**Who it is for**
- A start-up that carries building supplies to islands and coastal sites without roads, harbours or mains power.
- It needs its first aircraft with paying crews within a year, and changes after the first flights must stay cheap.

**Product**
- A tandem-rotor unmanned cargo helicopter, with its load slung below.

**Targets**
- Payload: 200 kg, released from afar.
- Sortie: 25 minutes with the full load.
- Hover out of ground effect at sea level with that load.
- Take-off mass: 650 kg at most.
- Turning rotors stay within 7.0 x 3.6 m.
- On its trailer, blades off: 4.5 m long, 1.4 m wide, 2.0 m high.
- Level touchdown at 1.2 m/s on unprepared ground without lasting damage.
- At least 350 mm clear below the aircraft, so that a crew can attach loads.

**Environment and safety**
- Air from -10 to +35 °C, light rain, salt and dust.
- The engine or motors can be stopped by a separate radio link and by a person beside the aircraft. Flight controls stay live.
- If drive power fails in flight, both rotors must stay in step.

**Volume and cost**
- 30 aircraft a year.
- Build cost: 150,000 euros each.
- Bearings, seals and fasteners come from standard catalogues.

**Who builds it**
- A small machining and welding shop for light aircraft.
- It has no autoclave and no machine for cutting or grinding curved gear teeth.
- No single tool may cost more than 10,000 euros.

---

**What has to hover**

The load is 200 kg. I estimate the empty aircraft at 330 kg, but plan with 360 kg, because looms, fluids and fasteners always add up. With 20 kg of fuel that makes 580 kg, or 5,690 N. The body sits in the downwash and costs about 5 % of the lift. Two rotors of 3,140 N leave 6,280 x 0.95 = 5,970 N.

Each rotor takes 435 N m at 1,190 rpm, so both take 108 kW. Batteries for 25 minutes would store 45 kWh and weigh about 225 kg at 0.2 kWh/kg. With two motors in place of the engine, take-off mass comes to about 735 kg, over the limit. A petrol engine of 117 kW burns about 35 kg/h at 0.3 kg/kWh, so 20 kg lasts 34 minutes.

**Rotor size and speed**

The permitted width allows a radius of 1,800 mm, which would lift about 8 % more for the same power. With masts 3,000 mm apart, though, the discs would overlap by 600 mm. I take 1,600 mm, which overlaps by 200 mm and leaves a thin reserve of thrust.

Three blades of 100 mm chord per rotor need a mean lift coefficient of 0.81 at 199 m/s tip speed. At 160 m/s they would need 1.25, which is in the stall.

**One engine, two rotors in step**

An engine at each mast would save the long shafts. If one stopped, its end would drop, so a linking shaft would be needed anyway. One turbocharged flat four therefore drives both masts, and a freewheel lets the linked rotors run on when it stops.

The engine turns at 5,800 rpm. The longer shaft is a 50.8 x 2 mm aluminium tube, about 1.30 m between flexible discs. Its critical speed is π/(2L²) x 17.3 mm x √(E/ρ) = 81 Hz, or 4,900 rpm, so it can't run at engine speed. A toothed belt from 48 to 96 teeth brings it down to 2,900 rpm. The belt also spans the 303 mm between the engine and the shaft line above it. Its pull is 193 N m / 61 mm = 3.2 kN. The freewheel carries 386 N m and is rated for 800.

**A gearbox that this shop can cut**

A bevel pair of 16 and 39 teeth turns the drive upright. Ground spiral teeth would run more quietly, but the shop can't make them and buying them works against the cost aim. I choose straight teeth, milled and case-hardened. They carry 178 N m / 30.7 mm = 5.8 kN at the middle of the face and meet at up to 11 m/s, so they will be loud. Their life needs a rig test.

The same box serves both ends, with a taller tower and mast at the rear. Turned round, it gives the opposite sense of rotation. A double-row ball bearing beside the wheel locates the mast and carries the lift; a roller bearing at the top lets it float as the aluminium case warms.

If 2 % of 54 kW becomes heat, a 30 W/K oil cooler runs about 36 K above the air, or 71 °C on the hottest day. The bearings' outer rings are shrunk in by 0.06 mm and stay tight to about 75 °C. A ring at the bottom of its 0.015 mm tolerance would loosen near 63 °C, so each bore must be cut to its measured ring.

**Holding a blade that pulls 27.5 kN**

Flap hinges would relieve the blade roots. But the hubs stand only 160 mm apart in height, and a hinge 100 mm from the mast would let a tip rise 131 mm at 5°. I leave them out, and roots, spindles and frame carry the bending.

A 2.06 kg blade with its centre near 0.86 m pulls 27.5 kN; with its grip, 29 kN. The root pin is a catalogue shoulder screw. Its full 16 mm pass through both shear planes, which see 27,500 / (2 x 201) = 68 MPa. The spindle's fitted 12 mm bolt sees 29,000 / (2 x 113) = 128 MPa. It lies level, where flapping doesn't stress the spindle. Two friction linings under a 6 kN disc spring damp lag with about 60 N m. The pin's 40 mm shoulder is 3.8 mm longer than fork and spring together, which would leave the spring loose, so two shims under its head fill the gap.

A self-locking M40 shaft nut holds each hub. It leaves the hollow mast open to rain, which would run down into the gearbox, so a rubber plug closes the top.

**Moving the pitch**

The pitch horn is 64 mm long, so 17 mm of swashplate travel gives 15° each way, from -8 to +22°. A 25 mm servo crank gives 17.7 mm at 45°. That leaves almost no cyclic pitch at the ends of travel, but hover needs only about 13°. I allow 2 kN on each swashplate, shared by three servos: 2,000 / 3 x 0.025 = 17 N m, against 25 N m rated. That load is still to be measured.

**A frame made with a saw**

A moulded carbon body would need large moulds and, for its best strength, an autoclave. A welded S355 truss needs a jig. Square 25.4 mm tubes form its edges, and 22.2 mm round tubes form the struts and welded diagonals. The round tubes end on flat faces, so plain saw cuts replace coped joints. One diagonal over the engine unbolts to let it out.

**Landing on springs**

Two 7075 arches, 38.1 x 6.35 mm, act as springs; wheels or dampers would add parts. At 1.2 m/s with the rotors carrying the weight, 580 kg brings 418 J. Four feet at about 130 N/mm take that in 40 mm, with 5.2 kN each. Over the 345 mm from foot to clamp this makes 412 MPa, below the alloy's yield of about 500 MPa. The alloy doesn't weld, so the arches are bolted into 6061 sockets on the skids.

**Skin and blades from low-cost tools**

The shells are vacuum formed, 2.75 mm thick, and split so that they release from open moulds. ABS serves at nose and tail, polycarbonate beside the engine and radiator. The side panels have 9 mm holes for M5 screws, to let them grow in the sun.

Carbon blades would again need moulds and an oven. Mine have an extruded 7075 spar with 0.38 mm aluminium skins and milled root doublers, all bonded.

**Wires, fuel and air**

A 28 V board gives each servo and oil cooler its own fuse and cable. Looms are tied to the frame tubes and pass the stainless firewall in grommets. No wire enters a rotor. Coolant hoses are 22 mm, oil hoses 10 and 12 mm. The stop receiver and a button at the belly's edge sit in series in the engine's feed, so neither cuts the servos.

**Assembly and service**

The truss comes first, then hook, oil coolers, electrics, belt stage, engine and tank. Drive shafts go in before the gearboxes slide onto them. Belly, landing gear, swashplates, heads and blades follow, and the skin closes everything. One pin frees each blade for the trailer, and goes back with a new lock nut.

**Check against the brief**

- Payload 200 kg with remote release: met by the hook; the lift behind it needs flight proof.
- 25 minutes: 34 on estimated consumption; to be tested.
- Hover: about 5 % reserve on a standard day, about 2.5 % at 35 °C if the engine holds its power; to be tested. More fuel means less payload. The flight computer must check the power left with each load as soon as the rotors are out of ground effect, and set it down if too little remains; hot days may cost payload, a miss that longer blades would have to mend.
- Take-off mass: met, 580 kg estimated against 650. The parts must still be summed.
- Rotor area: met, 6.2 x 3.2 m within 7.0 x 3.6 m.
- Trailer size: met, about 4.0 x 1.23 x 1.73 m within 4.5 x 1.4 x 2.0 m.
- Touchdown: the arches stay elastic by calculation; to be tested. The welded skids aren't shown to hold, and must be worked out with a stone under the middle.
- Clearance: met, 412 mm under the hook against 350.
- Temperature, rain, salt and dust: to be tested. Bearing seats have only about 4 K in hand at 35 °C; a larger oil cooler must widen that.
- Both stops, with live controls: the radio stop is met in the circuit and is to be tested. The button is missed while the rotors turn, because it lies on the belly under blades only about 1.5 m above the ground. It serves when the engine idles with the rotors at rest. So each aircraft must come with a hand-held transmitter for the stop receiver, not in the parts list yet, and the crew stop the engine from beyond the blades. They must wait there until the rotors stand still, and keep the engine stopped while they hook on loads. Does that count as a stop beside the aircraft? If not, it needs a wired button beyond the blades.
- Rotors in step without power: met by the shafts and freewheel.
- Catalogue bearings, seals and fasteners: missed in one place. Catalogue shaft nuts hold the hubs and shoulder screws the blades, but the shop makes the swashplates' ball joints. May it go on making them?
- 30 a year: the processes suit it; shop hours are not costed.
- Build cost and tool limit: not costed; prices and shop hours must be worked out before release. Straight gears, one gearbox design, S355 tube, formed skins and extruded spars serve them.
- Shop limits: met, with no autoclave and no curved teeth.
- First aircraft within a year: not shown; it needs a dated plan. The sawn frame and low-cost tools help to keep changes cheap.

The main risks are my own trade-offs. I estimate the frame's first modes near 13, 17 and 24 Hz, around the rotors' 19.8 Hz. Steady cyclic pitch must stay within about 2° to spare the hingeless roots, whose fatigue life has still to be worked out. Ground resonance must be calculated from blade lag and gear stiffness, and only tied-down running can rule it out. The flight computer must enforce the 2° limit, at some cost in speed. A frame with its modes clear of the rotors' speed is missed so far. Which tubes have to change, and by how much, must be worked out and then shown by a shake test, at some cost in mass. Each 6 kg takes about 1 % off the hover reserve.

The altered frame isn't yet in the model that follows. Its release waits for that, for the costing, and for the answers on the engine stop and the ball joints.

design.py (build123d, millimetres) builds the pieces and their assembly, and ends with product, the parts list, where each made piece names the folder of its shop programs. Part 1 of 5:

FILE: design.py
"""Tandem-rotor unmanned helicopter. Millimetres; the nose points to -y, +x is the aircraft's left side."""

import functools
import math
from collections import defaultdict

from build123d import *


# ---------------------------------------------------------------- main sizes
MAST_Y = {"Front": -1500, "Rear": 1500}
HUB_Z = {"Front": 1520, "Rear": 1680}
SENSE = {"Front": -1, "Rear": 1}  # the front rotor turns clockwise from above, the rear one against it
BLADES = (30, 150, 270)  # azimuths
TIP, CHORD, THICKNESS = 1600, 100, 0.15  # NACA 0015
PITCH_SET, PITCH_SWING, LAG = 7, 15, 5  # blade pitch runs from -8 to +22
SHAFT_Z = 980
PAYLOAD, EMPTY = 200, 330
ENGINE_TORQUE, ROTOR_TORQUE, ROTOR_LIFT = 193, 435, 3140  # N m, N m, N; at full power, 5800 and 1190 rpm, where blade and grip pull 29 kN

# ---------------------------------------------------------------- fasteners
PITCH = {3: 0.5, 4: 0.7, 5: 0.8, 6: 1, 8: 1.25, 10: 1.5, 12: 1.75, 16: 2}
CLEAR = {3: 3.4, 4: 4.5, 5: 5.5, 6: 6.6, 8: 9, 10: 11, 12: 13.5}
CAP_HEAD = {3: (5.5, 2.5), 4: (7, 3), 5: (8.5, 4), 6: (10, 5), 8: (13, 6), 10: (16, 8), 12: (18, 10)}  # ISO 4762: head, key
BUTTON_HEAD = {5: (9.5, 2.75, 3), 6: (10.5, 3.3, 4), 8: (14, 4.4, 5)}  # ISO 7380: head, height, key
HEXAGON = {6: 10, 8: 13, 10: 16, 12: 18}
HEX_HEAD = {6: 4, 8: 5.3, 12: 7.5}  # ISO 4017
LOCK_NUT = {6: (5.2, 7), 10: (8.4, 11.4), 12: (10.8, 14.4)}  # ISO 7040: thread, overall
WASHERS = {5: (5.3, 15, 1.2), 12: (13.5, 44, 4)}  # ISO 7093, and ISO 7094 for M12
KEYS = {"flange": (8, 7, 32, 4), "pulley": (10, 8, 45, 5), "hub": (12, 8, 63, 5), "wheel": (14, 9, 32, 5.5)}  # DIN 6885: width, height, length, depth in the shaft
SEAT = 0.02  # a bearing's rings are this tight on their shaft (m5) and in their housing (N7)
HOT_SEAT = 0.06  # outer rings are shrunk into the gearboxes' aluminium, and stay tight to 75 C
SLIP = 0.04  # a shaft in a keyed hub is f7
RETAINED = 0.04  # play for bearing retainer
WHEEL_FIT, HUB_FIT = 0.05, 0.02  # both are shrunk onto the mast, over their keys

# ---------------------------------------------------------------- bearings: bore, outside, width, grams
BEARINGS = {
    "Mast bearing": ("double-row angular contact ball bearing 3210 C4, 50x90x30.2", 50, 90, 30.2, 680),
    "Steady bearing": ("cylindrical roller bearing NU 210 C4, 50x90x20", 50, 90, 20, 480),
    "Pinion bearing": ("taper roller bearing 30207, 35x72x18.25", 35, 72, 18.25, 330),
    "Pulley bearing": ("ball bearing 6207-2RS, 35x72x17", 35, 72, 17, 290),
    "Swash bearing": ("thin ball bearing 61818-2RS, 90x115x13", 90, 115, 13, 280),
    "Root bearing": ("needle roller bearing NKIS 30, 30x52x22", 30, 52, 22, 184),
    "Grip bearing": ("needle roller bearing NA 4904, 20x37x17", 20, 37, 17, 75),
}
THRUST, THRUST_RACE, THRUST_SHIM, GRIP_SEAL = (30, 52, 16), (32, 4.25), (32, 51.8, 5), (30, 40, 7)  # roller thrust bearing 81206
MAST_SHIM, GREASE_RING = (50.1, 62, 1), (50.1, 86, 0.3)  # DIN 988, chosen to set the wheel's mounting distance; Nilos ring

# ---------------------------------------------------------------- truss
SQUARE = {"type": "box", "w": 25.4, "h": 25.4, "wall": 2.2, "r": 3}
ROUND = {"type": "tube", "d": 22.225, "wall": 1.2}
BOSS = {"type": "tube", "d": 12.7, "wall": 4.3}  # its bore is just under the core of M5
BUSH = {"type": "tube", "d": 12.7, "wall": 1.8}
BOSS_THREAD = 12
HALF = SQUARE["w"] / 2
PLATE, PAD_T, LUG_PLATE = 7.94, 9.53, 6.35
BOX_FOOT = -70  # the gearbox's foot, from the shaft line
TRUSS_X, LOWER_Z = 295, 495
TRUSS_TOP = SHAFT_Z + BOX_FOOT - PLATE
UPPER_Z = TRUSS_TOP - HALF
STATIONS = (-845, -510, 167, 720)
ENGINE_BEARER, TANK_BEARERS = -130, (295, 605)
END_Y, END_X, STRUT_X, INNER_STRUT_X = 1650, 135, 92, 150
TOP_DIAGONAL_X, FLOOR_DIAGONAL_X, FRAME_DIAGONAL_X = (255, -118), 190, (22, 255)
BRACE_X, BRACE_OVER = 255, 18  # the brace over the engine unbolts, to let it out
BOX_PLATE, BOX_PLATE_HOLE = (390, 290), 190
PAD, PAD_REACH = (36, 38), 35  # a pad's hole lies this far from the middle of its cross member
PAD_X, STRAP_X, MOUNT_X = 250, 251, 240
RAIL_X, RAIL_END = 130, -1240
HOOK_Y, HOOK_Z, HOOK_WIDTH = 20, 520, 28
UPPER_BOSSES, LOWER_BOSS_Z = (-845, -450, -60, 330, 720), 565
FLOOR_STAYS = (-960, -1210)
SIDE_STAYS = {"Nose stay": -950, "Cheek stay": -1560, "Tail stay": 840, "Flank stay": 1250, "Stern stay": 1620}
BILGE_STAY, SEAM_STAY_X = 1400, 30
DECK_POST_X, DECK_RAIL, RAIL_TOE, RAIL_OVER = 140, {"type": "angle", "w": 25.4, "h": 25.4, "wall": 3.175}, 7, 15

# ---------------------------------------------------------------- landing gear
TRACK, SKID_D, SKID_WALL = 1190, 44.45, 3
SKID_MID, SKID_FLAT, SKID_BEND, SKID_RISE, SKID_TIP = -40, 2010, 400, 20, 150
ARCH_D, ARCH_WALL, ARCH_Z, ARCH_BEND, RAKE, SPLAY = 38.1, 6.35, 455, 180, 14, 14
SOCKET_TUBE, SOCKET_SPAN, ARCH_END, LEG_BOLT = {"type": "tube", "d": SKID_D, "wall": SKID_WALL}, (10, 130), 35, 85  # up the leg from the skid's axis
ARCH_HEIGHT = (ARCH_Z - SKID_D / 2) / math.cos(math.radians(RAKE))
GUSSET, GUSSET_T = (95, 75), 3.04
CLAMP_T, CLAMP_EAR, CLAMP_GAP, LINER_T, LINER_GAP = 19.05, 15, 1, 2.5, 2  # the rubber liners are squeezed by a fifth

# ---------------------------------------------------------------- gearbox, from the point where mast and shaft cross
MODULE, PINION_TEETH, WHEEL_TEETH, FACE, BACKLASH, PRESSURE, ROOT_LEAN = 4.5, 16, 39, 28, 0.15, 20, 8
CASE_D, CASE_BORE, CASE_H, CASE_PAD, CASE_PCD = 228, 192, 56, 102, 210
SPIGOT, O_RING, O_GROOVE = 8, (188, 2.5), (2.3, 5.45)
SUMP_D, SUMP_BOSS, FOOT_PCD, FOOT_T = 270, 118, 250, 12
FOOT_CAP_PCD, FOOT_CAP_T, FOOT_PORT, FOOT_NUT = 104, 8, 22, (1.5, 70, 14)  # the mast's nut: pitch, outside, height
FOOT_BOLTS = tuple(90 + 40 * k for k in range(1, 9))
LID_TOP = CASE_H + 10
QUILL_D, QUILL_FLANGE, QUILL_T, QUILL_PCD, QUILL_END = 84, 112, 8, 97, 164
QUILL_SCREWS, QUILL_THREAD, QUILL_RING, QUILL_GROOVE = (30, 150, 210, 330), 9.5, (80, 2), (80.8, 98, 100.5)
PINION_BEARINGS, QUILL_SHIM = (95, 135), 0.46  # the shim is chosen to set the pinion's mounting distance
PINION_END = PINION_BEARINGS[1] + BEARINGS["Pinion bearing"][3]
WHEEL_WEB, WHEEL_HUB = -33, -70
PICKUP_AT, GLASS_AT, JET_AT, BREATHER_R = (350, -36), (190, -24), (150, 5), 78
CASE_PORTS = {"Speed pickup": (PICKUP_AT, 12), "Sight glass": (GLASS_AT, 16), "Oil jet": (JET_AT, 12)}
MAST_D, MAST_BAR, MAST_BORE, MAST_COLLAR = 50, 57.15, 25.4, 56.5
WHEEL_BORE = MAST_D + SEAT - WHEEL_FIT
TOWER_D, TOWER_WAIST, TOWER_BORE, TOWER_PILOT, TOWER_PCD, GUIDE_PCD = 112, 74, 63.5, 72, 92, 101
GUIDE_D, GUIDE_BORE, GUIDE_FLANGE, GUIDE_SPIGOT, MAST_SEAL = 58, 52, 12, 5, (50, 68, 8)
PINION_SEAL = (48, 72, 7)
COOLER, COOLER_AT, COOLER_EAR, COOLER_BOLT_X = (200, 190, 92), 188, 5, 45  # the oil cooler hangs inboard of the gearbox, this far from the mast

# ---------------------------------------------------------------- couplings and belt stage
FLANGE_BORE, FLANGE_HUB, FLANGE_LONG, FLANGE_T, FLANGE_PCD, LOBE, LOBE_CORE = 30, 48, 40, 12, 80, 11, 27
DISC_D, DISC_BORE, DISC_T, COUPLER_LONG = 104, 46, 16, 42
DRIVE_TUBE, PLUG_LONG = {"type": "tube", "d": 50.8, "wall": 2}, 20
BELT_PITCH, BELT_LINE, BELT_WIDTH, BELT_BACK, CENTRES = 8, 0.8, 50, 2.5, 303  # 8M-1200-50
SMALL_TEETH, LARGE_TEETH, PULLEY_WIDTH, PULLEY_HUB, GROOVE = 48, 96, 54, 70, (5.6, 3.4)
PULLEY_FLANGE, PULLEY_FLANGE_PCD = (132, 1.52), 84
FREEWHEEL_D, FREEWHEEL_FIT, LIGHTENING = 80, 0.08, (6, 156, 56)
CAGE_T, CAGE_GAP, CAGE_FLOAT = 19.05, 66, 0.15
CAGE_OUT = CAGE_GAP / 2 + CAGE_T
BELT_Y, ENGINE_Z = STATIONS[2] - HALF - CAGE_OUT, SHAFT_Z - CENTRES
ENGINE_Y = BELT_Y - CAGE_OUT - FLANGE_LONG - 2 * DISC_T - COUPLER_LONG
CAGE_OUTLINE = ((0, 575), (35, 575), (62, 483), (125, 483), (125, 520), (66, 635), (66, 700), (152, 740), (152, 835), (168, 875), (168, 908), (30, 1032), (0, 1032))
CAGE_WINDOW = ((0, 745), (45, 745), (72, 800), (85, 860), (30, 918), (0, 918))
PILLARS, PILLAR_D, CAGE_BOLT_X = ((135, 862), (78, 545)), 19.05, 100
ROLLER_X, ROLLER_Z, ROLLER_D, ROLLER_SLOT = 120, 772, 125, (110, 130)
MOUNT = (40, 30)  # rubber bobbin
MOUNT_Y = (STATIONS[1] - PAD_REACH, ENGINE_BEARER - PAD_REACH)
MUFFLER_Y, MUFFLER_Z, MUFFLER_D, PIPE_X, PIPE_LEAN, PIPE_START = -762, 630, 110, 160, 25, 30
PIPE = {"type": "tube", "d": 60.325, "wall": 1.5}
INLET, INLET_FLANGE, INLET_BOLT = (-140, -728, 740), (110, 70), 44
TANK, TANK_Y, TANK_R, TANK_WALL, TANK_NECK = (470, 480, 370), sum(TANK_BEARERS) / 2, 50, 4, (76, 22, 50)
FOAM_T, FOAM_GAP, SUMP_FOAM = 6, 4, (60, 15)  # foam strip is squeezed by a third
TANK_SUMP = (350, TANK_BEARERS[1] - TANK_BEARERS[0] - 2 * HALF - 2 * FOAM_GAP, 20)  # it hangs between the bearers
TANK_BEADS = (40, 4, 75)  # radius, depth, from the middle
NECK_X, HOSE_YS = -139, (TANK_Y, TANK_Y + 60)  # the neck stands well aside of the drive shaft; the filling and vent hoses go down beside the tank
GROMMET = (42, 3)  # bore, lip
STRAP_T, STRAP_WIDTH, STRAP_R = 1.52, 25, 2
HOOD_EDGE = ((325, 484), (349, 522), (349, 742), (330, 782), (330, 905), (313, 932), (300, 1025), (277, 1092), (244, 1138), (197, 1162), (184, 1165), (184, 1171), (160, 1171), (160, 1146), (131, 1146), (131, 1171))
HOOD_HOLES, HOOD_GROMMET, FUEL_VALVE_AT = ((275, 945), (190, 1040)), (24, 32, 36), (-195, 965)  # for looms and coolant hoses; bore, hole, outside

# ---------------------------------------------------------------- rotor head, from the hub's centre
HUB_D, HUB_H, HUB_BORE, HUB_ARM, HUB_ARM_W, HUB_ARM_H, SPINDLE_BOLT = 60, 34, 44, 68, 50, 22, 42
FITTED_BOLT, FITTED_HOLE = (12, 10, 16), 12.02  # ISO 7379: shoulder, thread, its length; it lies level, where flapping doesn't stress the spindle
MAST_THREAD, HUB_NUT = (40, 1.5, 17), (58, 13)  # the nut's outside and height
SPINDLE_D, SPINDLE_ROOT, SPINDLE_COLLAR, SPINDLE_FIT, END_PLAY = 30, 24, (50, 8), 0.015, 0.3  # its seats are m5
HORN_AT, HORN_T, HORN_D, HORN_SPIGOT, HORN_ARM, GRIP_PCD, GRIP_SCREWS = 75, 10, 73, 2, 64, 62, 6
ROOT_PIN, ROOT_BUSH = 16, 18  # the bush is ISO 3547
PIN_SCREW, PIN_SHIM, ROOT_WASHER = (40, 12, 18), (16.1, 22, 1.9), (13, 20, 2)  # ISO 7379: shoulder's length, thread, its length; DIN 988, two of them, chosen to set the lag spring; ISO 7092
LINING, LAG_SPRING = 42, (16.3, 31.5, 2, 2.2)  # the lag damper: two linings, pressed with 6 kN by a disc spring (bore, outside, thickness, fitted height; 2.75 free)
GRIP_D, GRIP_WAIST, GRIP_NECK, FORK_H, FORK_SLOT, FORK_THROAT, ROOT_BOLT, GRIP_END = 72, 60, 56, 34, 22, 217.6, 245, 270  # the blade's root meets the fork's throat at full lag
GRIP_BORE, GRIP_RECESS, NIPPLE_AT = BEARINGS["Root bearing"][2] + RETAINED, 30, 175
BLADE_ROOT, ROOT_T, TIP_T, BLADE_AXIS = 215, 20, 3, 0.25  # pitch axis, root pin and the section's centre of mass lie at the quarter chord
BLADE_STATIONS = (0, 0.004, 0.016, 0.04, 0.07, 0.12, 0.19, 0.27, 0.36)  # shares of the chord; the skins begin at the last
SPAR_WEB, SPAR_HEEL, SPAR_FLANGE, BLADE_SKIN, BLADE_TAB = 0.3, 0.44, 2, 0.38, 6
TRIM_POCKET = (10, 30)  # ahead of the pitch axis, depth
DOUBLER, DOUBLER_TAPER = (23, 40, 8), (275, 415, 8.3)  # ahead of the pin, behind it, half its tongue; from, to, height at the tongue
SWASH_DROP, SWASH_SLIDE, SWASH_TILT = 190, 18, 10
BALL_D, BALL_H, SEAT_H, SEAT_D, SEAT_PCD = 74, 21, 12.5, 97, 82
STAR_T, STAR_ARM, STAR_TIP, ROD_R = 12.7, 34, 11, 114
STAR_DROP = SEAT_H + STAR_T / 2
RODS, FIXED_SCISSOR = (30, 150, 270), 90  # azimuths
RING_D, RING_LIP, RING_LUG, RETAINER_T, RETAINER_PCD, LINK_R = 130, 3, 16, 1.9, 122.5, 80
ARM_LONG, ARM_H, ARM_W, ARM_SLOT, EYE_W, PIN = 36, 14, 20, 9.3, 9, 6
UPPER_LINK, LOWER_LINK, COLLAR_D, COLLAR_FLAT, LUG_T = 58, 68, 62, 35, 12.7
GUIDE_DROP = SWASH_DROP + STAR_DROP + LOWER_LINK + LUG_T / 2 + GUIDE_FLANGE
EYE_D, EYE_T, EYE_SHANK, EYE_BALL, EYE_NECK, EYE_SPAN = 20, 6.75, 30, 12.7, 8.5, 14  # rod end M6, ISO 12240-4 K; its two cone spacers are drawn with the ball
ROD_D, ROD_THREAD, ROD_SHORT = 7.938, 20, 20  # a rod ends this far from its ball
SERVO, SERVO_R, SERVO_AXIS, SERVO_SKEW, SERVO_FOOT = (58, 110, 36), 94, 80, 12, 8
SERVO_HOLES = tuple((t, r) for t in (-35.5, 35.5) for r in (64, 80))
CRANK, CRANK_T, CRANK_SWING, SERVO_SQUARE = 25, 9.53, 45, 10
CRANK_SQUARE = SERVO_SQUARE + 0.08  # it slips over the servo's square, whose end screw clamps it to the shoulder
LINK_LEAD = math.degrees(math.atan2(HORN_ARM, HORN_AT - EYE_SPAN / 2))

SKIN, DRAFT, SMOOTH = 2.75, 2.6, None
SEAM, BOND = 0.5, 0.1  # a shell ends this far short of its seam, and of what is bonded onto its edge
PANEL_GAP, PANEL_HOLE = 2, 9  # room for the long side panels to grow in the sun
NOSE_SEAM, TAIL_SEAM, DECK, DECK_X, BELLY_X = -900, 780, 1174, 186, 322
DECK_T, BELLY_T, TRAY_T, FIREWALL_T = 1.52, 1.21, 2.28, 0.61
EDGE_BREAK = 0.3  # on both sides of the rims and openings of deck and belly
BELLY_Z = LOWER_Z - HALF - BELLY_T
PYLON_TOP, CAP_T, CAP_OPENING = {"Front": 1292, "Rear": 1397}, 3, {"Front": (126, 134), "Rear": (113, 128)}
CAP_TIE, CAP_TIE_X, CAP_TIE_Y = (64, 20, 4.76), 20, 190  # it ties the halves of a pylon together
# A section is a row of (half width, y, z), one for each crease: bilge, foot of the bulge, chin, top of the bulge, its ledge,
# chine, its ledge, shoulder, deck edge; then the pylon's foot, neck and top. An ease is the length over which a crease is rounded.
CREASES = (12, 25, 20, 18, 50, 8, 8, SMOOTH, 12)
MIDSHIP = ((318, 466), (355, 520), (355, 650), (355, 745), (335, 785), (335, 908), (318, 935), (305, 1135), (190, 1170))
NOSE = (
    (35, ((128, -1405, 460), (126, -1550, 520), (122, -1765, 610), (120, -1888, 658), (118, -2000, 735), (112, -2062, 868), (105, -2018, 890), (98, -1915, 1000), (92, -1866, 1060), (84, -1804, 1172), (76, -1760, 1248), (72, -1758, 1330))),
    (SMOOTH, ((152, -1355, 460), (162, -1485, 520), (180, -1690, 612), (200, -1775, 660), (222, -1875, 745), (232, -1935, 880), (212, -1908, 900), (190, -1850, 985), (168, -1815, 1035), (138, -1762, 1172), (122, -1726, 1248), (120, -1724, 1330))),
    (SMOOTH, ((195, -1275, 461), (215, -1385, 520), (235, -1580, 625), (255, -1620, 678), (282, -1660, 755), (298, -1680, 889), (278, -1675, 909), (250, -1660, 985), (205, -1650, 1030), (168, -1630, 1172), (148, -1620, 1248), (148, -1620, 1330))),
    (SMOOTH, ((240, -1195, 462), (270, -1275, 520), (285, -1430, 645), (305, -1450, 705), (322, -1460, 772), (330, -1460, 893), (314, -1460, 915), (285, -1460, 995), (220, -1450, 1048), (174, -1470, 1172), (150, -1480, 1248), (150, -1480, 1330))),
    (SMOOTH, ((280, -1115, 464), (315, -1165, 520), (320, -1270, 650), (332, -1300, 715), (335, -1310, 780), (335, -1320, 898), (325, -1320, 922), (300, -1330, 1085), (192, -1345, 1165), (172, -1410, 1173), (150, -1430, 1248), (150, -1430, 1330))),
    (SMOOTH, ((305, -1040, 465), (345, -1065, 520), (347, -1120, 650), (342, -1130, 725), (335, -1130, 782), (335, -1130, 905), (322, -1130, 932), (305, -1130, 1130), (190, -1130, 1170), (170, -1392, 1173), (150, -1405, 1248), (150, -1405, 1330))),
    (SMOOTH, (*((h, -980, z) for h, z in MIDSHIP), (166, -1378, 1173), (150, -1386, 1248), (150, -1386, 1330))),
    (8, (*((h, -870, z) for h, z in MIDSHIP), (152, -1364, 1174), (142, -1364, 1248), (142, -1364, 1330))),
)
SIDE = (
    (8, tuple((h, -930, z) for h, z in MIDSHIP)),
    (10, tuple((h, 250, z) for h, z in MIDSHIP)),
    (SMOOTH, tuple((h, 470, z) for h, z in MIDSHIP)),
    (SMOOTH, tuple((h, 700, z) for h, z in ((318, 466), (355, 520), (355, 610), (355, 690), (335, 750), *MIDSHIP[5:]))),
    (8, tuple((h, 800, z) for h, z in ((318, 466), (355, 520), (355, 582), (355, 632), (335, 700), *MIDSHIP[5:]))),
)
TAIL = (
    (8, (*((h, 760, z) for h, z in ((318, 466), (355, 520), (355, 593), (355, 655), (335, 720), *MIDSHIP[5:])), (50, 1340, 1180), (48, 1343, 1290), (46, 1345, 1440))),
    (SMOOTH, (*((h, 860, z) for h, z in ((317, 468), (355, 524), (355, 565), (355, 597), (335, 670), *MIDSHIP[5:])), (80, 1341, 1179), (76, 1344, 1290), (72, 1346, 1440))),
    (20, (*((h, 915, z) for h, z in ((302, 515), (335, 555), (335, 578), (335, 600), (335, 650), *MIDSHIP[5:])), (106, 1342, 1178), (101, 1345, 1290), (98, 1347, 1440))),
    (12, (*((h, 985, z) for h, z in ((292, 532), (335, 580), (335, 640), (335, 700), (335, 785), *MIDSHIP[5:])), (140, 1344, 1177), (128, 1347, 1290), (124, 1349, 1440))),
    (20, ((212, 1780, 672), (255, 1780, 718), (255, 1780, 762), (255, 1780, 800), (255, 1780, 840), (255, 1780, 905), (250, 1776, 935), (252, 1776, 1180), (190, 1768, 1184), (146, 1748, 1187), (134, 1732, 1290), (130, 1722, 1440))),
    (25, ((198, 1920, 700), (234, 1960, 732), (236, 1970, 772), (236, 1971, 805), (234, 1962, 848), (228, 1930, 900), (205, 1812, 930), (200, 1808, 1160), (150, 1800, 1179), (112, 1772, 1185), (104, 1750, 1290), (100, 1738, 1440))),
)
NOSE_CREASES, TAIL_CREASES = (*CREASES, 8, 8, 8), (*CREASES, 12, 30, 8)
# Openings, as (y, z) corners seen from the side
CHIN_WINDOW = ((-1197, 635), (-1582, 573), (-1403, 496), (-1071, 527))
SLOT = ((-10, 797), (-665, 790), (-630, 862), (-10, 872))
VENTS, VENT_W, VENT_Z, VENT_LEAN = (50, 140, 230, 320), 40, (812, 872), 22
TAIL_WINDOW = ((1125, 688), (1125, 870), (1700, 870), (1700, 775), (1450, 715))
OPENING_R = 7
FLANK = ((335, 985), (255, 1780))  # the tail's flat side
INSET_T, INSET_LAP, LENS = 2, 8, ((1135, 768), (1690, 838))
SCOOP = ((319, -1206, 946, 4, 4), (311, -1212, 975, 15, 14), (301, -1220, 1020, 27, 22), (283, -1230, 1068, 31, 23), (256, -1242, 1112, 30, 19), (232, -1254, 1138, 22, 11), (216, -1262, 1149, 8, 4))  # centre, half length, half thickness; both ends stand blunt on the skin
# Covers: side outline (y, height), half widths at foot and top
HUMP = (((-1400, 0), (-1400, 80), (-1050, 112), (-595, 124), (-495, 0)), 172, 132, (-1352, -470))
AFT_COVER = (((-15, 0), (5, 66), (550, 77), (1100, 80), (1110, 0)), 156, 146, (-32, 1060))
COVER_R, COVER_FLANGE = 14, 14
HUMP_SCREWS, AFT_SCREWS = (-880, -700, -520), (30, 380, 755)
COVER_ENDS, WELL_NUT = {"Nose": (HUMP, (-1060, -1240)), "Tail": (AFT_COVER, (1030,))}, (9.6, 14, 13, 2.5)  # beyond the deck the covers are screwed to rubber nuts in the shells: body, its length, flange, its height
AIR_HOLE, BELLY_INLETS, TAIL_INLETS = 50, (range(-210, 211, 70), (231, 400, 500)), ((45, 115, 185), range(1090, 1301, 70))  # cooling air for the radiator and the rear oil cooler
OUTLET, OUTLET_PITCH, OUTLET_ROWS = (104, 44), (128, 64), 7

# ---------------------------------------------------------------- bought equipment: size, place (x, y), holes
RADIATOR, RADIATOR_Y, RADIATOR_HOLES, FAN_OPENING = (280, 480, 44), 445, (256, 420), (222, 444)
FAN_D, FAN_Y, HOSE_PORT = 210, 110, (93, -204)
DECK_UNITS = {"Flight computer": ((150, 110, 48), (0, -660)), "Radio": ((110, 70, 30), (-70, -790)), "Aerial": ((70, 70, 22), (80, -790))}
ISOLATOR = (15, 15)  # rubber bobbins under the flight computer
TRAY_UNITS = {"Battery": ((190, 140, 120), (0, -1160)), "Engine controller": ((170, 70, 40), (0, -900))}
BELLY_UNITS = {"Radar altimeter": ((110, 70, 26), (-120, -330)), "Stop receiver": ((90, 60, 26), (-150, -60))}
UNITS = DECK_UNITS | TRAY_UNITS | BELLY_UNITS
SOCKET = (14, 6)
SOCKETS = {  # along the unit, and the face: fore (-1), top (0) or aft (1)
    "Flight computer": (*((x, 1) for x in range(-55, 56, 22)), (3, -1), (27, -1)),
    "Radio": ((20, -1), (-30, -1)),
    "Aerial": ((0, -1),),
    "Battery": tuple((x, 0) for x in (-78, -50, 0, 50, 78)),
    "Engine controller": tuple((x, 0) for x in (-70, -45, -20, 5)),
    "Stop receiver": tuple((x, 0) for x in (-26, 0, 26)),
    "Radar altimeter": ((-20, 0),),
}
TRAY, TRAY_SCREWS = (360, -1240, -860), (-950, -1150)
BOARD, BOARD_Y, BOARD_HOLES, BOARD_POSTS, STANDOFF = (210, 96, 2.4), -1000, (198, 84), (-50, 0, 50), 12
BOARD_COVER, BOARD_COVER_WALL, BOARD_COVER_HOLES = (219, 105, 50), 2.5, (196, 122)
LEAD_GROMMET, POWER_GROMMET = (6, 16, 20), (9, 16, 20)  # bore, hole, outside
BOARD_ROWS = {36: ("stop switch", "engine", "avionics 1", "rear cooler", "rear servo 3", "rear servo 2", "rear servo 1"), -36: ("avionics 2", "front cooler", "front servo 3", "front servo 2", "front servo 1", "hook")}
BOARD_PLUGS = {name: (-42 + 21 * k, y) for y, row in BOARD_ROWS.items() for k, name in enumerate(row)}
BOARD_STUDS = {f"{source} {pole}": (x, y) for source, y in (("generator", 13), ("battery", -13)) for pole, x in (("plus", -68), ("minus", -92))}
BULKHEADS = {"Stop button": (-259, -20), "Master switch": (-259, 50), "Fuel coupling": (-259, HOSE_YS[0]), "Tank vent": (-259, HOSE_YS[1]), "Link aerial": (-200, -420), "Stop aerial": (-180, 30)}  # in the belly
BULKHEAD_THREAD, PANEL_NUT = (22, 1), (27, 4)
DECK_GROMMET, DECK_GROMMET_AT = (32, 40, 46), ((0, -545), (-100, -872))  # bore, hole, outside
CLIP, CLIP_BORE = (15, 3), 24
CLIP_X, CLIP_YS, END_CLIPS, LOW_CLIP_X = (-100, -70, -20, 40, 72, 102), (-700, -300, 60, 450), (-1150, 1100), 268

X, Y, Z = Vector(1, 0, 0), Vector(0, 1, 0), Vector(0, 0, 1)
SIDES = (1, -1)
UP, DOWN = (Align.CENTER, Align.CENTER, Align.MIN), (Align.CENTER, Align.CENTER, Align.MAX)


# ================================================================ features
def sin(a):
    return math.sin(math.radians(a))


def cos(a):
    return math.cos(math.radians(a))


def tan(a):
    return math.tan(math.radians(a))


def polar(r, a, z=0):
    return Vector(r * cos(a), r * sin(a), z)


def at(origin, z=Z, x=None):
    """A place with its z, and if given its x, along those ways."""
    z = Vector(z).normalized()
    x = Vector(x) if x is not None else X if abs(z.X) < 0.9 else Y
    return Plane(Vector(origin), x_dir=(x - z * x.dot(z)).normalized(), z_dir=z).location


def circle_of(d, angles, z=0, way=Z):
    return [at(polar(d / 2, a, z), way) for a in angles]


def spaced(count, first=0):
    return [first + 360 / count * k for k in range(count)]


def profile(*corners):
    """Half section of a turned piece from (diameter, z) corners; a third number chamfers that corner."""
    flat, points = [Vector(c[0] / 2, c[1]) for c in corners], []
    for k, (corner, p) in enumerate(zip(corners, flat)):
        points += [p + (q - p).normalized() * corner[2] for q in (flat[k - 1], flat[(k + 1) % len(flat)])] if len(corner) > 2 else [p]
    return Plane.XZ * Face(Wire.make_polygon(points))


def outline(corners, radius=0, plane=Plane.XY):
    with BuildSketch() as sketch:
        Polygon(*corners, align=None)
        if radius:
            fillet(vertices(), radius)
    return plane * sketch.sketch


def symmetric(half):
    return [(x, y) for x, y in half if x] + [(-x, y) for x, y in reversed(half) if x]


def between(lo, hi):
    return Solid.make_box(*(abs(b - a) for a, b in zip(lo, hi)), Plane(tuple(map(min, lo, hi))))


def drill(places, d, depth):
    """Holes that go down from each place."""
    with Locations(*places):
        Cylinder(d / 2, depth, align=DOWN, mode=Mode.SUBTRACT)


def tap(places, d, depth):
    """Blind tapped holes, drilled three pitches deeper."""
    drill(places, d, depth)
    drill(places, round(d - PITCH[d] + 0.001, 1), depth + 3 * PITCH[d])


def housing(bearing):
    return BEARINGS[bearing][2] - (HOT_SEAT if bearing in ("Mast bearing", "Steady bearing", "Pinion bearing") else SEAT)


def keyseat(key, shaft, z):
    """On the +x side of a shaft along z."""
    width, height, length, depth = KEYS[key]
    with BuildSketch(Plane((shaft / 2 - depth, 0, z), x_dir=Z, z_dir=X)) as seat:
        SlotOverall(length, width)
    extrude(seat.sketch, height, mode=Mode.SUBTRACT)


def keyway_top(key, bore):
    return bore / 2 + KEYS[key][1] - KEYS[key][3] + 0.3


def keyway(key, bore):
    add(between((0, -KEYS[key][0] / 2 - 0.01, -200), (keyway_top(key, bore), KEYS[key][0] / 2 + 0.01, 200)), mode=Mode.SUBTRACT)


def tube(section, length, start=0, end=0):
    """A sawn length along z, mitred about y at both ends."""
    size = section.get("d") or section["w"]
    with BuildPart() as part:
        with BuildSketch(Plane.XY.offset(-2 * size)):
            if section["type"] == "box":
                RectangleRounded(size, size, section["r"])
                RectangleRounded(size - 2 * section["wall"], size - 2 * section["wall"], section["r"] - section["wall"], mode=Mode.SUBTRACT)
            else:
                Circle(size / 2)
                Circle(size / 2 - section["wall"], mode=Mode.SUBTRACT)
        extrude(amount=length + 4 * size)
        split(bisect_by=Plane((0, 0, 0), z_dir=(-sin(start), 0, cos(start))), keep=Keep.TOP)
        split(bisect_by=Plane((0, 0, length), z_dir=(-sin(end), 0, cos(end))), keep=Keep.BOTTOM)
    return part.part


def ring(bore, outside, width):
    with BuildPart() as part:
        Cylinder(outside / 2, width, align=UP)
        Hole(bore / 2)
    return part.part


# ================================================================ skin
def eased(corners, eases):
    """Control points of a polygon with rounded corners, and the run of them that each curve takes."""
    points, spans = [corners[0]], []
    for k, (a, b) in enumerate(zip(corners, corners[1:])):
        near, far = (SMOOTH if e is SMOOTH else min(e / (b - a).length, 0.35) for e in eases[k:k + 2])
        cuts = [0.5] if near is SMOOTH and far is SMOOTH else [1 - far] if near is SMOOTH else [near] if far is SMOOTH else [near, 1 - far]
        if len(cuts) == 2:
            spans.append((len(points) - (k == 0), 2))
        points += [a + (b - a) * c for c in cuts if 0 < c < 1] + [b]
        if k < len(corners) - 2:
            spans.append((len(points) - 2, 3))
    return points, spans


def drafted(line, base, hand):
    """Where a border of the half shell lands on the plane x = base, leaning outward by the draft."""
    ways = [Vector(0, b.Z - a.Z, a.Y - b.Y).normalized() * hand for a, b in zip(line, line[1:])]
    return [Vector(base, p.Y, p.Z) + (u + v).normalized() * (p.X - base) * tan(DRAFT) for p, u, v in zip(line, ways[:1] + ways, ways + ways[-1:])]


@functools.cache
def patches(sections, creases, base, inset):
    """The faces of a half shell through its sections, inset from the outside."""
    cage = [[Vector(p) for p in points] for _, points in sections]
    keel, crown = drafted([s[0] for s in cage], base, 1), drafted([s[-1] for s in cage], base, -1)
    bow, stern = drafted(cage[0], base, -1), drafted(cage[-1], base, 1)
    for line, section, k in ((bow, cage[0], 0), (stern, cage[-1], -1)):
        line[0], line[-1] = (line[j] + edge[k] - Vector(base, section[j].Y, section[j].Z) for j, edge in ((0, keel), (-1, crown)))
    keel = [*(bow[0] + (keel[1] - bow[0]) * f for f in (0.35, 0.65)), *keel[1:-1], *(stern[0] + (keel[-2] - stern[0]) * f for f in (0.65, 0.35))]
    crown = [bow[-1] + (stern[-1] - bow[-1]) * ((k + 1) / (len(keel) + 1)) for k in range(len(keel))]
    cage = [[k, *section, c] for k, section, c in zip(keel, (bow, *cage, stern), crown)]
    lines = [eased([s[j] for s in cage], (0, *(ease for ease, _ in sections), 0)) for j in range(len(cage[0]))]
    frames = [eased([line[i] for line, _ in lines], (0, *creases, 0)) for i in range(len(lines[0][0]))]
    net = [points for points, _ in frames]
    m, n = len(net), len(net[0])

    def moved(i, j):
        p = net[i][j]
        if i in (0, m - 1) and j in (0, n - 1):
            a = 1 if i == 0 else m - 2
            return p + moved(a, j) - net[a][j]
        normals = [((net[i + a][j] - p).cross(net[i][j + b] - p) * (a * b)).normalized() for a in (-1, 1) for b in (-1, 1) if 0 <= i + a < m and 0 <= j + b < n]
        mean = sum(normals, Vector()) / len(normals)
        q = p - mean * (inset / mean.dot(mean))
        return Vector(base, q.Y, q.Z) if i in (0, m - 1) or j in (0, n - 1) else q

    inner = [[moved(i, j) for j in range(n)] for i in range(m)]
    return [Face.make_bezier_surface([line[j:j + h] for line in inner[i:i + w]]) for i, w in lines[0][1] for j, h in frames[0][1]]


HULLS = {"Nose": (NOSE, NOSE_CREASES, -20), "Side": (SIDE, CREASES, DECK_X - 25), "Tail": (TAIL, TAIL_CREASES, -20)}


def rim(hull, inset):
    return Wire([e for face in patches(*HULLS[hull], inset) for e in face.edges() if abs(e.center().X - HULLS[hull][2]) < 1e-4])


def plug(hull, inset=0):
    """The solid that a half shell encloses."""
    return Solid(Shell([*patches(*HULLS[hull], inset), Face(rim(hull, inset))])).fix()


def half_shell(hull):
    return Solid(Shell([*patches(*HULLS[hull], 0), *patches(*HULLS[hull], SKIN), Face(rim(hull, 0), [rim(hull, SKIN)])])).fix()


def on_skin(hull, point, zone):
    """The place on the inside of a shell, within a zone of it, that lies nearest to a point."""
    near = sorted((face for face in patches(*HULLS[hull], SKIN) if zone(face.center())), key=lambda face: (face.center() - point).length)[:40]
    return min((face.closest_points(point)[0] for face in near), key=lambda p: (p - point).length)


def openings(hull):
    vents = [((y + VENT_W / 2, VENT_Z[1]), (y - VENT_W / 2, VENT_Z[1]), (y - VENT_W / 2 - VENT_LEAN, VENT_Z[0]), (y + VENT_W / 2 - VENT_LEAN, VENT_Z[0])) for y in VENTS]
    return {"Nose": [CHIN_WINDOW], "Side": [SLOT, *vents], "Tail": [TAIL_WINDOW]}[hull]


def panel_screws(hull):
    """Where the left shell is screwed on: the place on its outside, and the way out."""
    return [(b + (b - a).normalized() * SKIN, (b - a).normalized()) for name, (section, lines) in members().items() for a, b, *_ in lines
            if section is BOSS and a.X > 0 and hull == hull_at(b.Y)]


def shell_hole(hull):
    return PANEL_HOLE if hull == "Side" else CLEAR[5]


def well_nuts(hull):
    """Those of the left shell."""
    return [(x, y) for x, y in cover_screws(*COVER_ENDS[hull]) if x > 0] if hull in COVER_ENDS else []


@functools.cache
def service_holes(hull):
    """Place, diameter and depth of the left shell's holes for rubber nuts and for air."""
    found = [(Pos(x, y, DECK), WELL_NUT[0], 10) for x, y in well_nuts(hull)]
    if hull == "Tail":
        solid = plug(hull)
        hits = [solid.find_intersection_points(Axis((x, y, 0), Z))[0] for x in TAIL_INLETS[0] for y in TAIL_INLETS[1]]
        found += [(at(p + way, way), AIR_HOLE, SKIN + 3) for p, way in hits]
    return found


def hull_at(y):
    return "Nose" if y < NOSE_SEAM else "Side" if y < TAIL_SEAM else "Tail"


@functools.cache
def shell(hull):
    trim = {
        "Nose": ((SEAM, -2200, 400), (400, NOSE_SEAM - SEAM, PYLON_TOP["Front"] - BOND)),
        "Side": ((DECK_X, NOSE_SEAM + PANEL_GAP, BELLY_Z), (400, TAIL_SEAM - PANEL_GAP, 1200)),
        "Tail": ((SEAM, TAIL_SEAM + SEAM, 400), (400, 2100, PYLON_TOP["Rear"] - BOND)),
    }
    with BuildPart() as part:
        add(half_shell(hull))
        add(between(*trim[hull]), mode=Mode.INTERSECT)
        extrude([face for corners in openings(hull) for face in outline(corners, OPENING_R, Plane.YZ.offset(-1)).faces()], 400, dir=X, mode=Mode.SUBTRACT)
        drill([at(p + way * 3, way) for p, way in panel_screws(hull)], shell_hole(hull), SKIN + 6)
        for place, d, depth in service_holes(hull):
            drill([place], d, depth)
    return part.part


def make_left_nose_shell():
    return shell("Nose")


def make_right_nose_shell():
    return mirror(shell("Nose"), Plane.YZ)


def make_left_side_panel():
    return shell("Side")


def make_right_side_panel():
    return mirror(shell("Side"), Plane.YZ)


def make_left_tail_shell():
    return shell("Tail")


def make_right_tail_shell():
    return mirror(shell("Tail"), Plane.YZ)


def pylon_cap(end):
    """Half of a pylon's flat top, about the mast."""
    top = section(plug("Nose" if end == "Front" else "Tail"), Plane.XY.offset(PYLON_TOP[end])).moved(Pos(0, -MAST_Y[end], -PYLON_TOP[end]))
    with BuildPart() as part:
        with BuildSketch():
            add(top)
            split(bisect_by=Plane.YZ)
            RectangleRounded(*(2 * half for half in CAP_OPENING[end]), 45, mode=Mode.SUBTRACT)
            holes([(CAP_TIE_X, math.copysign(CAP_TIE_Y, MAST_Y[end]))], CLEAR[5])
        extrude(amount=CAP_T, dir=Z)
    return part.part


def make_front_pylon_cap():
    return pylon_cap("Front")


def make_rear_pylon_cap():
    return pylon_cap("Rear")


def make_cap_tie():
    with BuildPart() as part:
        with BuildSketch():
            RectangleRounded(*CAP_TIE[:2], 4)
            holes([(side * CAP_TIE_X, 0) for side in SIDES], 5)
        extrude(amount=CAP_TIE[2])
    return part.part


def cover_body(cover, inset):
    """A top cover as a solid on z = 0, inset from its outside."""
    side, foot, top, _ = cover
    high = max(h for _, h in side)
    down = lambda p, q: (p[0] + (p[0] - q[0]) * 0.3, -q[1] * 0.3)
    with BuildPart() as part:
        with BuildSketch(Plane.YZ):
            with BuildLine():
                Polyline(side[3], down(side[4], side[3]), down(side[0], side[1]), side[1])
                ThreePointArc(*side[1:4])
            make_face()
            if inset:
                offset(amount=-inset, kind=Kind.INTERSECTION)
        extrude(amount=foot + 20, both=True)
        lean = (foot - top) / high
        with BuildSketch(Plane.XZ):
            Polygon(*symmetric(((foot + 60 * lean, -60), (top - 20 * lean, high + 20))), align=None)
            if inset:
                offset(amount=-inset, kind=Kind.INTERSECTION)
        extrude(amount=1500, both=True, mode=Mode.INTERSECT)
        fillet([e for e in edges() if e.bounding_box().max.Z > 20], COVER_R - inset)
        add(between((-foot - 60, side[0][0] - 60, -50), (foot + 60, side[4][0] + 70, SKIN - inset)))
    return part.part


def cover_screws(cover, rows):
    return [(side * (cover[1] + COVER_FLANGE / 2), y) for y in rows for side in SIDES]


def outlets():
    """The cooling air's slots, over the radiator."""
    with BuildSketch() as sketch:
        with Locations((0, RADIATOR_Y)), GridLocations(*OUTLET_PITCH, 2, OUTLET_ROWS):
            RectangleRounded(*OUTLET, OPENING_R)
    return sketch.sketch


def top_cover(cover, rows):
    _, foot, _, (start, end) = cover
    outer, inner = cover_body(cover, 0), cover_body(cover, SKIN)
    with BuildPart() as part:
        add(outer)
        add(inner, mode=Mode.SUBTRACT)
        add(between((-foot - COVER_FLANGE, start, -1), (foot + COVER_FLANGE, end, 200)), mode=Mode.INTERSECT)
        drill([Pos(x, y, SKIN + 1) for x, y in cover_screws(cover, rows)], CLEAR[5], 5)
    return part.part


def make_hump_cover():
    return top_cover(HUMP, HUMP_SCREWS + COVER_ENDS["Nose"][1])


def make_aft_cover():
    cover, slots = top_cover(AFT_COVER, AFT_SCREWS + COVER_ENDS["Tail"][1]), outlets()
    with BuildPart() as part:
        add(cover)
        extrude(slots, 200, dir=Z, mode=Mode.SUBTRACT)
    return part.part


FLANK_ANGLE = math.degrees(math.atan2(FLANK[0][0] - FLANK[1][0], FLANK[1][1] - FLANK[0][1]))


def along_flank(corners):
    return [((y - FLANK[0][1]) / cos(FLANK_ANGLE), z) for y, z in corners]


def make_tail_inset():
    with BuildPart() as part:
        with BuildSketch():
            add(outline(along_flank(TAIL_WINDOW), OPENING_R))
            offset(amount=INSET_LAP)
        extrude(amount=INSET_T, dir=Z)
    return part.part


def make_tail_lens():
    (y0, z0), (y1, z1) = LENS
    with BuildPart() as part:
        extrude(outline(along_flank(((y0, z0), (y1, z0 + 16), (y1, z1 + 6), (y0, z1))), 6), CAP_T, dir=Z)
    return part.part


@functools.cache
def make_left_shoulder_fairing():
    centres = [Vector(row[:3]) for row in SCOOP]
    ways = [b - a for a, b in zip(centres[:1] + centres, centres[1:] + centres[-1:])]
    nose = plug("Nose")
    with BuildPart() as part:
        for row, centre, way in zip(SCOOP, centres, ways):
            with BuildSketch(Plane(at(centre, way, Y))):
                Ellipse(*row[3:])
        loft()
        add(nose, mode=Mode.SUBTRACT)
    return part.part


def make_right_shoulder_fairing():
    return mirror(make_left_shoulder_fairing(), Plane.YZ)


def unit_holes(name):
    wide, deep, _ = UNITS[name][0]
    return [(side * (wide / 2 - 10), way * (deep / 2 - 10)) for side in SIDES for way in (SIDES if name == "Flight computer" else (0,))]


def unit_screws(*names):
    return [(UNITS[name][1][0] + x, UNITS[name][1][1] + y) for name in names for x, y in unit_holes(name)]


def radiator_screws():
    return [(side * RADIATOR_HOLES[0] / 2, RADIATOR_Y + way * RADIATOR_HOLES[1] / 2) for side in SIDES for way in SIDES]


def deck_posts():
    return [(side * DECK_POST_X, y) for y in (STATIONS[0], STATIONS[2], STATIONS[3]) for side in SIDES]


def holes(points, d):
    with Locations(*points):
        Circle(d / 2, mode=Mode.SUBTRACT)


def make_deck():
    with BuildPart() as part:
        with BuildSketch():
            add(outline(symmetric(((DECK_X - 0.5, NOSE_SEAM + 0.5), (DECK_X - 0.5, TAIL_SEAM - 0.5))), 2))
            with Locations((0, RADIATOR_Y)):
                RectangleRounded(*FAN_OPENING, 20, mode=Mode.SUBTRACT)
            holes(DECK_GROMMET_AT, DECK_GROMMET[1])
            holes(deck_posts() + radiator_screws() + unit_screws(*DECK_UNITS), CLEAR[5])
            holes(cover_screws(HUMP, HUMP_SCREWS) + cover_screws(AFT_COVER, AFT_SCREWS), 6.4)  # for M5 clinch nuts
        extrude(amount=DECK_T)
    return part.part


RAIL_LONG = STATIONS[3] - STATIONS[0] + 2 * RAIL_OVER
RAIL_HEEL = DECK_RAIL["w"] - RAIL_TOE


def rail_holes():
    middle = STATIONS[2] - STATIONS[0] + RAIL_OVER
    return [at((RAIL_HEEL, 0, z), -Y) for z in (RAIL_OVER, RAIL_LONG - middle, middle, RAIL_LONG - RAIL_OVER)]


def make_deck_rail():
    """An angle along z with its heel at the origin; its holes serve on either side"""
    wide, wall = DECK_RAIL["w"], DECK_RAIL["wall"]
    with BuildPart() as part:
        extrude(outline(((0, 0), (wide, 0), (wide, wall), (wall, wall), (wall, wide), (0, wide))), RAIL_LONG, dir=Z)
        drill(rail_holes(), CLEAR[5], wall)
    return part.part


def arch_screws():
    return [(side * PAD_X, y + way * PAD_REACH) for y in (STATIONS[0], STATIONS[3]) for side in SIDES for way in SIDES]


def belly_screws():
    return [(side * PAD_X, y) for y in (STATIONS[1] + PAD_REACH, STATIONS[2] - PAD_REACH) for side in SIDES]


def make_belly():
    with BuildPart() as part:
        with BuildSketch():
            add(outline(symmetric(((BELLY_X, NOSE_SEAM + 0.5), (BELLY_X, TAIL_SEAM - 0.5))), 3))
            with Locations((0, HOOK_Y)):
                RectangleRounded(HOOK_WIDTH + 8, 116, 6, mode=Mode.SUBTRACT)
            with Locations(BELLY_UNITS["Radar altimeter"][1]):
                RectangleRounded(64, 54, 6, mode=Mode.SUBTRACT)
            holes([(PIPE_X, MUFFLER_Y + (MUFFLER_Z - BELLY_Z) * tan(PIPE_LEAN))], PIPE["d"] + 28)
            holes([(x, y) for x in BELLY_INLETS[0] for y in BELLY_INLETS[1]], AIR_HOLE)
            holes(BULKHEADS.values(), BULKHEAD_THREAD[0] + 0.4)
            holes(arch_screws() + belly_screws(), CLEAR[8])
            holes(unit_screws(*BELLY_UNITS), CLEAR[5])
        extrude(amount=BELLY_T)
    return part.part


def end_longeron(end):
    """The left one: from the last station to the end of the truss."""
    way = math.copysign(1, MAST_Y[end])
    return Vector(TRUSS_X, STATIONS[0 if way < 0 else 3] + way * HALF, UPPER_Z), Vector(END_X, way * END_Y, UPPER_Z)


def longeron_face(y, side):
    """A place on the outer (1) or inner (-1) face of the left end longeron, and the outer face's normal."""
    a, b = end_longeron("Front" if y < 0 else "Rear")
    way = (b - a).normalized()
    normal = Vector(abs(way.Y), -way.X * math.copysign(1, way.Y), 0)
    return a + way * ((y - a.Y) / way.Y) + normal * (side * HALF), normal

@functools.cache
def members():
    """Each kind of tube: its section, and for each copy both ends and the normals of the faces that they meet."""
    flip = lambda v: Vector(-v.X, v.Y, v.Z)
    pair = lambda *lines: [line for left in lines for line in (tuple(map(Vector, left)), tuple(flip(Vector(v)) for v in left))]
    across = lambda y, z, x=TRUSS_X - HALF: (Vector(-x, y, z), Vector(x, y, z), X, X)
    low, high, first, last = LOWER_Z + HALF, UPPER_Z - HALF, STATIONS[0] - HALF, STATIONS[3] + HALF
    diagonal = lambda a, b: pair(((TRUSS_X, a + math.copysign(40, b - a), low), (TRUSS_X, b - math.copysign(40, b - a), high), Z, Z))
    floor = lambda side, a, b: [(Vector(side * FLOOR_DIAGONAL_X, a + HALF, LOWER_Z), Vector(-side * FLOOR_DIAGONAL_X, b - HALF, LOWER_Z), Y, Y)]
    table = {
        "Longeron": (SQUARE, pair(*(((TRUSS_X, first, z), (TRUSS_X, last, z), Y, Y) for z in (LOWER_Z, UPPER_Z)))),
        "Post": (SQUARE, pair(*(((TRUSS_X, y, low), (TRUSS_X, y, high), Z, Z) for y in STATIONS))),
        "Cross member": (SQUARE, [across(y, LOWER_Z) for y in sorted((*STATIONS, ENGINE_BEARER, *TANK_BEARERS))] + [across(y, UPPER_Z) for y in (STATIONS[0], *STATIONS[2:])]),
        "Front diagonal": (ROUND, diagonal(STATIONS[0], STATIONS[1])),
        "Engine diagonal": (ROUND, diagonal(STATIONS[2], STATIONS[1])),
        "Tank diagonal": (ROUND, diagonal(STATIONS[3], STATIONS[2])),
        "Tray rail": (SQUARE, pair(((RAIL_X, first, LOWER_Z), (RAIL_X, RAIL_END, LOWER_Z), Y, Y))),
        "Frame diagonal": (ROUND, pair(*(((FRAME_DIAGONAL_X[0], y, low), (FRAME_DIAGONAL_X[1], y, high), Z, Z) for y in STATIONS[::3]))),
        "Front floor diagonal": (ROUND, floor(-1, *STATIONS[:2])),
        "Engine floor diagonal": (ROUND, floor(1, STATIONS[1], ENGINE_BEARER)),
        "Deck post": (SQUARE, [(Vector(x, y, TRUSS_TOP), Vector(x, y, DECK - DECK_T - DECK_RAIL["wall"] - LUG_PLATE), Z, Z) for x, y in deck_posts()]),
        "Short boss": (BOSS, pair(*(((TRUSS_X + HALF, y, UPPER_Z), (MIDSHIP[5][0] - SKIN, y, UPPER_Z), X, X) for y in UPPER_BOSSES))),
        "Long boss": (BOSS, pair(*(((TRUSS_X + HALF, y, LOWER_BOSS_Z), (MIDSHIP[2][0] - SKIN, y, LOWER_BOSS_Z), X, X) for y in STATIONS))),
    }
    for end, mast in MAST_Y.items():
        a, b = end_longeron(end)
        way = math.copysign(1, mast)
        corner, normal = longeron_face(way * (END_Y - HALF - 3), -1)
        table[f"{end} longeron"] = (SQUARE, pair((a, b, Y, Y)))
        table[f"{end} end member"] = (SQUARE, [(flip(corner), corner, flip(normal), normal)])
        table[f"{end} strut"] = (ROUND, pair(((TRUSS_X, a.Y, low + 20), (STRUT_X, corner.Y - way * HALF, UPPER_Z - 0.5), Y, Y)))
        edge = mast - way * BOX_PLATE[1] / 2
        corner, normal = longeron_face(edge + way * HALF, -1)
        corner += (b - a) * ((edge + way * HALF - corner.Y) / (b - a).Y)
        table[f"{end} bearer"] = (SQUARE, [(flip(corner), corner, flip(normal), normal)])
        table[f"{end} inner strut"] = (ROUND, pair(((TRUSS_X, a.Y, low + 55), (INNER_STRUT_X, edge, UPPER_Z - 1), Y, Y)))
        table[f"{end} top diagonal"] = (ROUND, [(*(Vector(way * x, y, UPPER_Z) for x, y in zip(TOP_DIAGONAL_X, (a.Y, edge))), Y, Y)])
    under = lambda z: lambda p: p.Z < z
    feet = {name: (*longeron_face(y, 1), under(DECK if name == "Cheek stay" else UPPER_Z)) for name, y in SIDE_STAYS.items()}
    feet |= {name: (Vector(RAIL_X, y, LOWER_Z - HALF), Z, under(UPPER_Z)) for name, y in zip(("Floor stay", "Chin stay"), FLOOR_STAYS)}
    feet["Bilge stay"] = (longeron_face(BILGE_STAY, 0)[0] - Z * HALF, Z, under(602))
    front, rear = (table[f"{end} end member"][1][0][0].Y for end in MAST_Y)
    feet["Brow stay"] = (Vector(SEAM_STAY_X, front - HALF, UPPER_Z), Y, lambda p: p.X < 60 and UPPER_Z < p.Z < DECK)
    feet["Keel stay"] = (Vector(SEAM_STAY_X, rear, UPPER_Z - HALF), Z, lambda p: p.X < 130 and p.Z < 700)
    feet["Jaw stay"] = (Vector(SEAM_STAY_X, front, UPPER_Z - HALF), Z, lambda p: p.X < 100 and p.Z < 600)
    for name, (foot, normal, zone) in feet.items():
        head = on_skin(hull_at(foot.Y), foot, zone)
        table[name] = (BOSS, pair((foot, head, normal, (head - foot).normalized())))
    return table


def member_place(a, b, start, end):
    way = (b - a).normalized()
    return at(a, way, next((n for n in (start, end) if abs(n.dot(way)) < 0.99999), None))


def member_cut(name):
    """Section, length and both mitres."""
    section, lines = members()[name]
    plane = Plane(member_place(*lines[0]))
    a, b, *normals = lines[0]
    return section, round((b - a).length, 2), *(round(math.degrees(math.atan(-n.dot(plane.x_dir) / n.dot(plane.z_dir))), 2) + 0.0 for n in normals)


def member(name):
    section, length, start, end = member_cut(name)
    stock = tube(section, length, start, end)
    with BuildPart() as part:
        add(stock)
        if section is BOSS:
            tap([Pos(0, 0, length)], 5, BOSS_THREAD)
    return part.part


def make_longeron():
    return member("Longeron")


def make_post():
    return member("Post")


def make_cross_member():
    return member("Cross member")


BUSH_HOLE, BUSH_SINK = BUSH["d"] + 0.1, 16


def bush_holes():
    return [at((way * HALF, 0, TRUSS_X - HALF + side * CAGE_BOLT_X), X * way) for side in SIDES for way in SIDES]


def make_cage_member():
    """A cross member with holes for the bushes of the belt cage's bolts; their welds lie in the countersinks and are dressed flush."""
    stock = member("Cross member")
    with BuildPart() as part:
        add(stock)
        with Locations(*bush_holes()):
            CounterSinkHole(BUSH_HOLE / 2, BUSH_SINK / 2, HALF, 90)
    return part.part


def make_cage_bush():
    return tube(BUSH, 2 * HALF)


def make_front_diagonal():
    return member("Front diagonal")


def make_engine_diagonal():
    return member("Engine diagonal")


def make_tank_diagonal():
    return member("Tank diagonal")


def make_front_longeron():
    return member("Front longeron")


def make_rear_longeron():
    return member("Rear longeron")


def make_front_end_member():
    return member("Front end member")


def make_rear_end_member():
    return member("Rear end member")


def make_front_strut():
    return member("Front strut")


def make_rear_strut():
    return member("Rear strut")


def make_tray_rail():
    return member("Tray rail")


def make_deck_post():
    return member("Deck post")


def make_short_boss():
    return member("Short boss")


def make_long_boss():
    return member("Long boss")


def make_nose_stay():
    return member("Nose stay")


def make_cheek_stay():
    return member("Cheek stay")


def make_floor_stay():
    return member("Floor stay")


def make_chin_stay():
    return member("Chin stay")


def make_tail_stay():
    return member("Tail stay")


def make_flank_stay():
    return member("Flank stay")


def make_stern_stay():
    return member("Stern stay")


def make_bilge_stay():
    return member("Bilge stay")


def make_brow_stay():
    return member("Brow stay")


def make_keel_stay():
    return member("Keel stay")


def make_frame_diagonal():
    return member("Frame diagonal")


def make_front_floor_diagonal():
    return member("Front floor diagonal")


def make_engine_floor_diagonal():
    return member("Engine floor diagonal")


def make_front_bearer():
    return member("Front bearer")


def make_rear_bearer():
    return member("Rear bearer")


def make_front_inner_strut():
    return member("Front inner strut")


def make_rear_inner_strut():
    return member("Rear inner strut")


def make_front_top_diagonal():
    return member("Front top diagonal")


def make_rear_top_diagonal():
    return member("Rear top diagonal")


def make_jaw_stay():
    return member("Jaw stay")


BRACE_ENDS = (Vector(BRACE_X, STATIONS[0] + PAD_REACH, TRUSS_TOP + HALF), Vector(-BRACE_X, STATIONS[2] - PAD_REACH, TRUSS_TOP + HALF))
BRACE_LONG = (BRACE_ENDS[1] - BRACE_ENDS[0]).length + 2 * BRACE_OVER


def brace_holes():
    return [at((way * HALF, 0, z), X * way) for z in (BRACE_OVER, BRACE_LONG - BRACE_OVER) for way in SIDES]


def make_top_brace():
    stock = tube(SQUARE, BRACE_LONG)
    with BuildPart() as part:
        add(stock)
        with Locations(*brace_holes()):
            CounterSinkHole(BUSH_HOLE / 2, BUSH_SINK / 2, HALF, 90)
    return part.part


def make_post_cap():
    with BuildPart() as part:
        with BuildSketch():
            RectangleRounded(2 * HALF - 1, 2 * HALF - 1, SQUARE["r"])
            Circle(2.5, mode=Mode.SUBTRACT)
        extrude(amount=LUG_PLATE)
    return part.part


def make_pad():
    """Welded to the side of a tube at y = 0."""
    with BuildPart() as part:
        with BuildSketch():
            Rectangle(*PAD, align=(Align.CENTER, Align.MIN))
            fillet(vertices().group_by(Axis.Y)[-1], 12)
            holes([(0, PAD_REACH - HALF)], 8)
        extrude(amount=PAD_T)
    return part.part


def make_gearbox_plate():
    wide, long = BOX_PLATE
    with BuildPart() as part:
        with BuildSketch():
            add(outline(symmetric(((END_X + HALF - 4, -long / 2), (wide / 2 + 2, long / 2))), 10))
            Circle(BOX_PLATE_HOLE / 2, mode=Mode.SUBTRACT)
            holes(circle_of(FOOT_PCD, FOOT_BOLTS), 8)
        extrude(amount=PLATE)
    return part.part


def make_hook_lug():
    """Spans from the engine bearer to the cage member; x runs aft from the hook's bolt."""
    a, b, low = ENGINE_BEARER + HALF - HOOK_Y, STATIONS[2] - HALF - HOOK_Y, LOWER_Z - HALF - HOOK_Z
    with BuildPart() as part:
        with BuildSketch():
            Polygon((a, low), (b, low), (b, low + 2 * HALF), (25, 22), (-25, 22), (a, low + 2 * HALF), align=None)
            holes([(0, 0)], 12.5)
        extrude(amount=LUG_PLATE)
    return part.part


# ================================================================ landing gear
def bent_tube(d, wall, path):
    with BuildPart() as part:
        with BuildSketch(Plane(path @ 0, z_dir=path % 0)):
            Circle(d / 2)
            Circle(d / 2 - wall, mode=Mode.SUBTRACT)
        sweep(path=path)
    return part.part


def skid_tip():
    """The end of the centre line: along the skid, and up."""
    return SKID_FLAT / 2 + SKID_BEND * sin(SKID_RISE) + SKID_TIP * cos(SKID_RISE), SKID_BEND * (1 - cos(SKID_RISE)) + SKID_TIP * sin(SKID_RISE)


def make_skid():
    along, up = skid_tip()
    knee = SKID_FLAT / 2 + SKID_BEND * tan(SKID_RISE / 2)
    with BuildLine() as path:
        FilletPolyline((0, -along, up), (0, -knee, 0), (0, knee, 0), (0, along, up), radius=SKID_BEND)
    return bent_tube(SKID_D, SKID_WALL, path.wire())


ARCH_KNEE = TRACK / 2 - ARCH_HEIGHT * tan(SPLAY)
SKID_WAY = Vector(0, cos(RAKE), sin(RAKE))  # the skid as the arch sees it


def up_leg(side, height):
    """A place on a leg's axis, with z up the leg and x along the skid."""
    leg = Vector(-side * sin(SPLAY), 0, cos(SPLAY))
    return at(Vector(side * TRACK / 2, 0, -ARCH_HEIGHT) + leg * height, leg, SKID_WAY)


def leg_bolt(way=1, d=SKID_D):
    return at((0, way * d / 2, LEG_BOLT), Y * way)
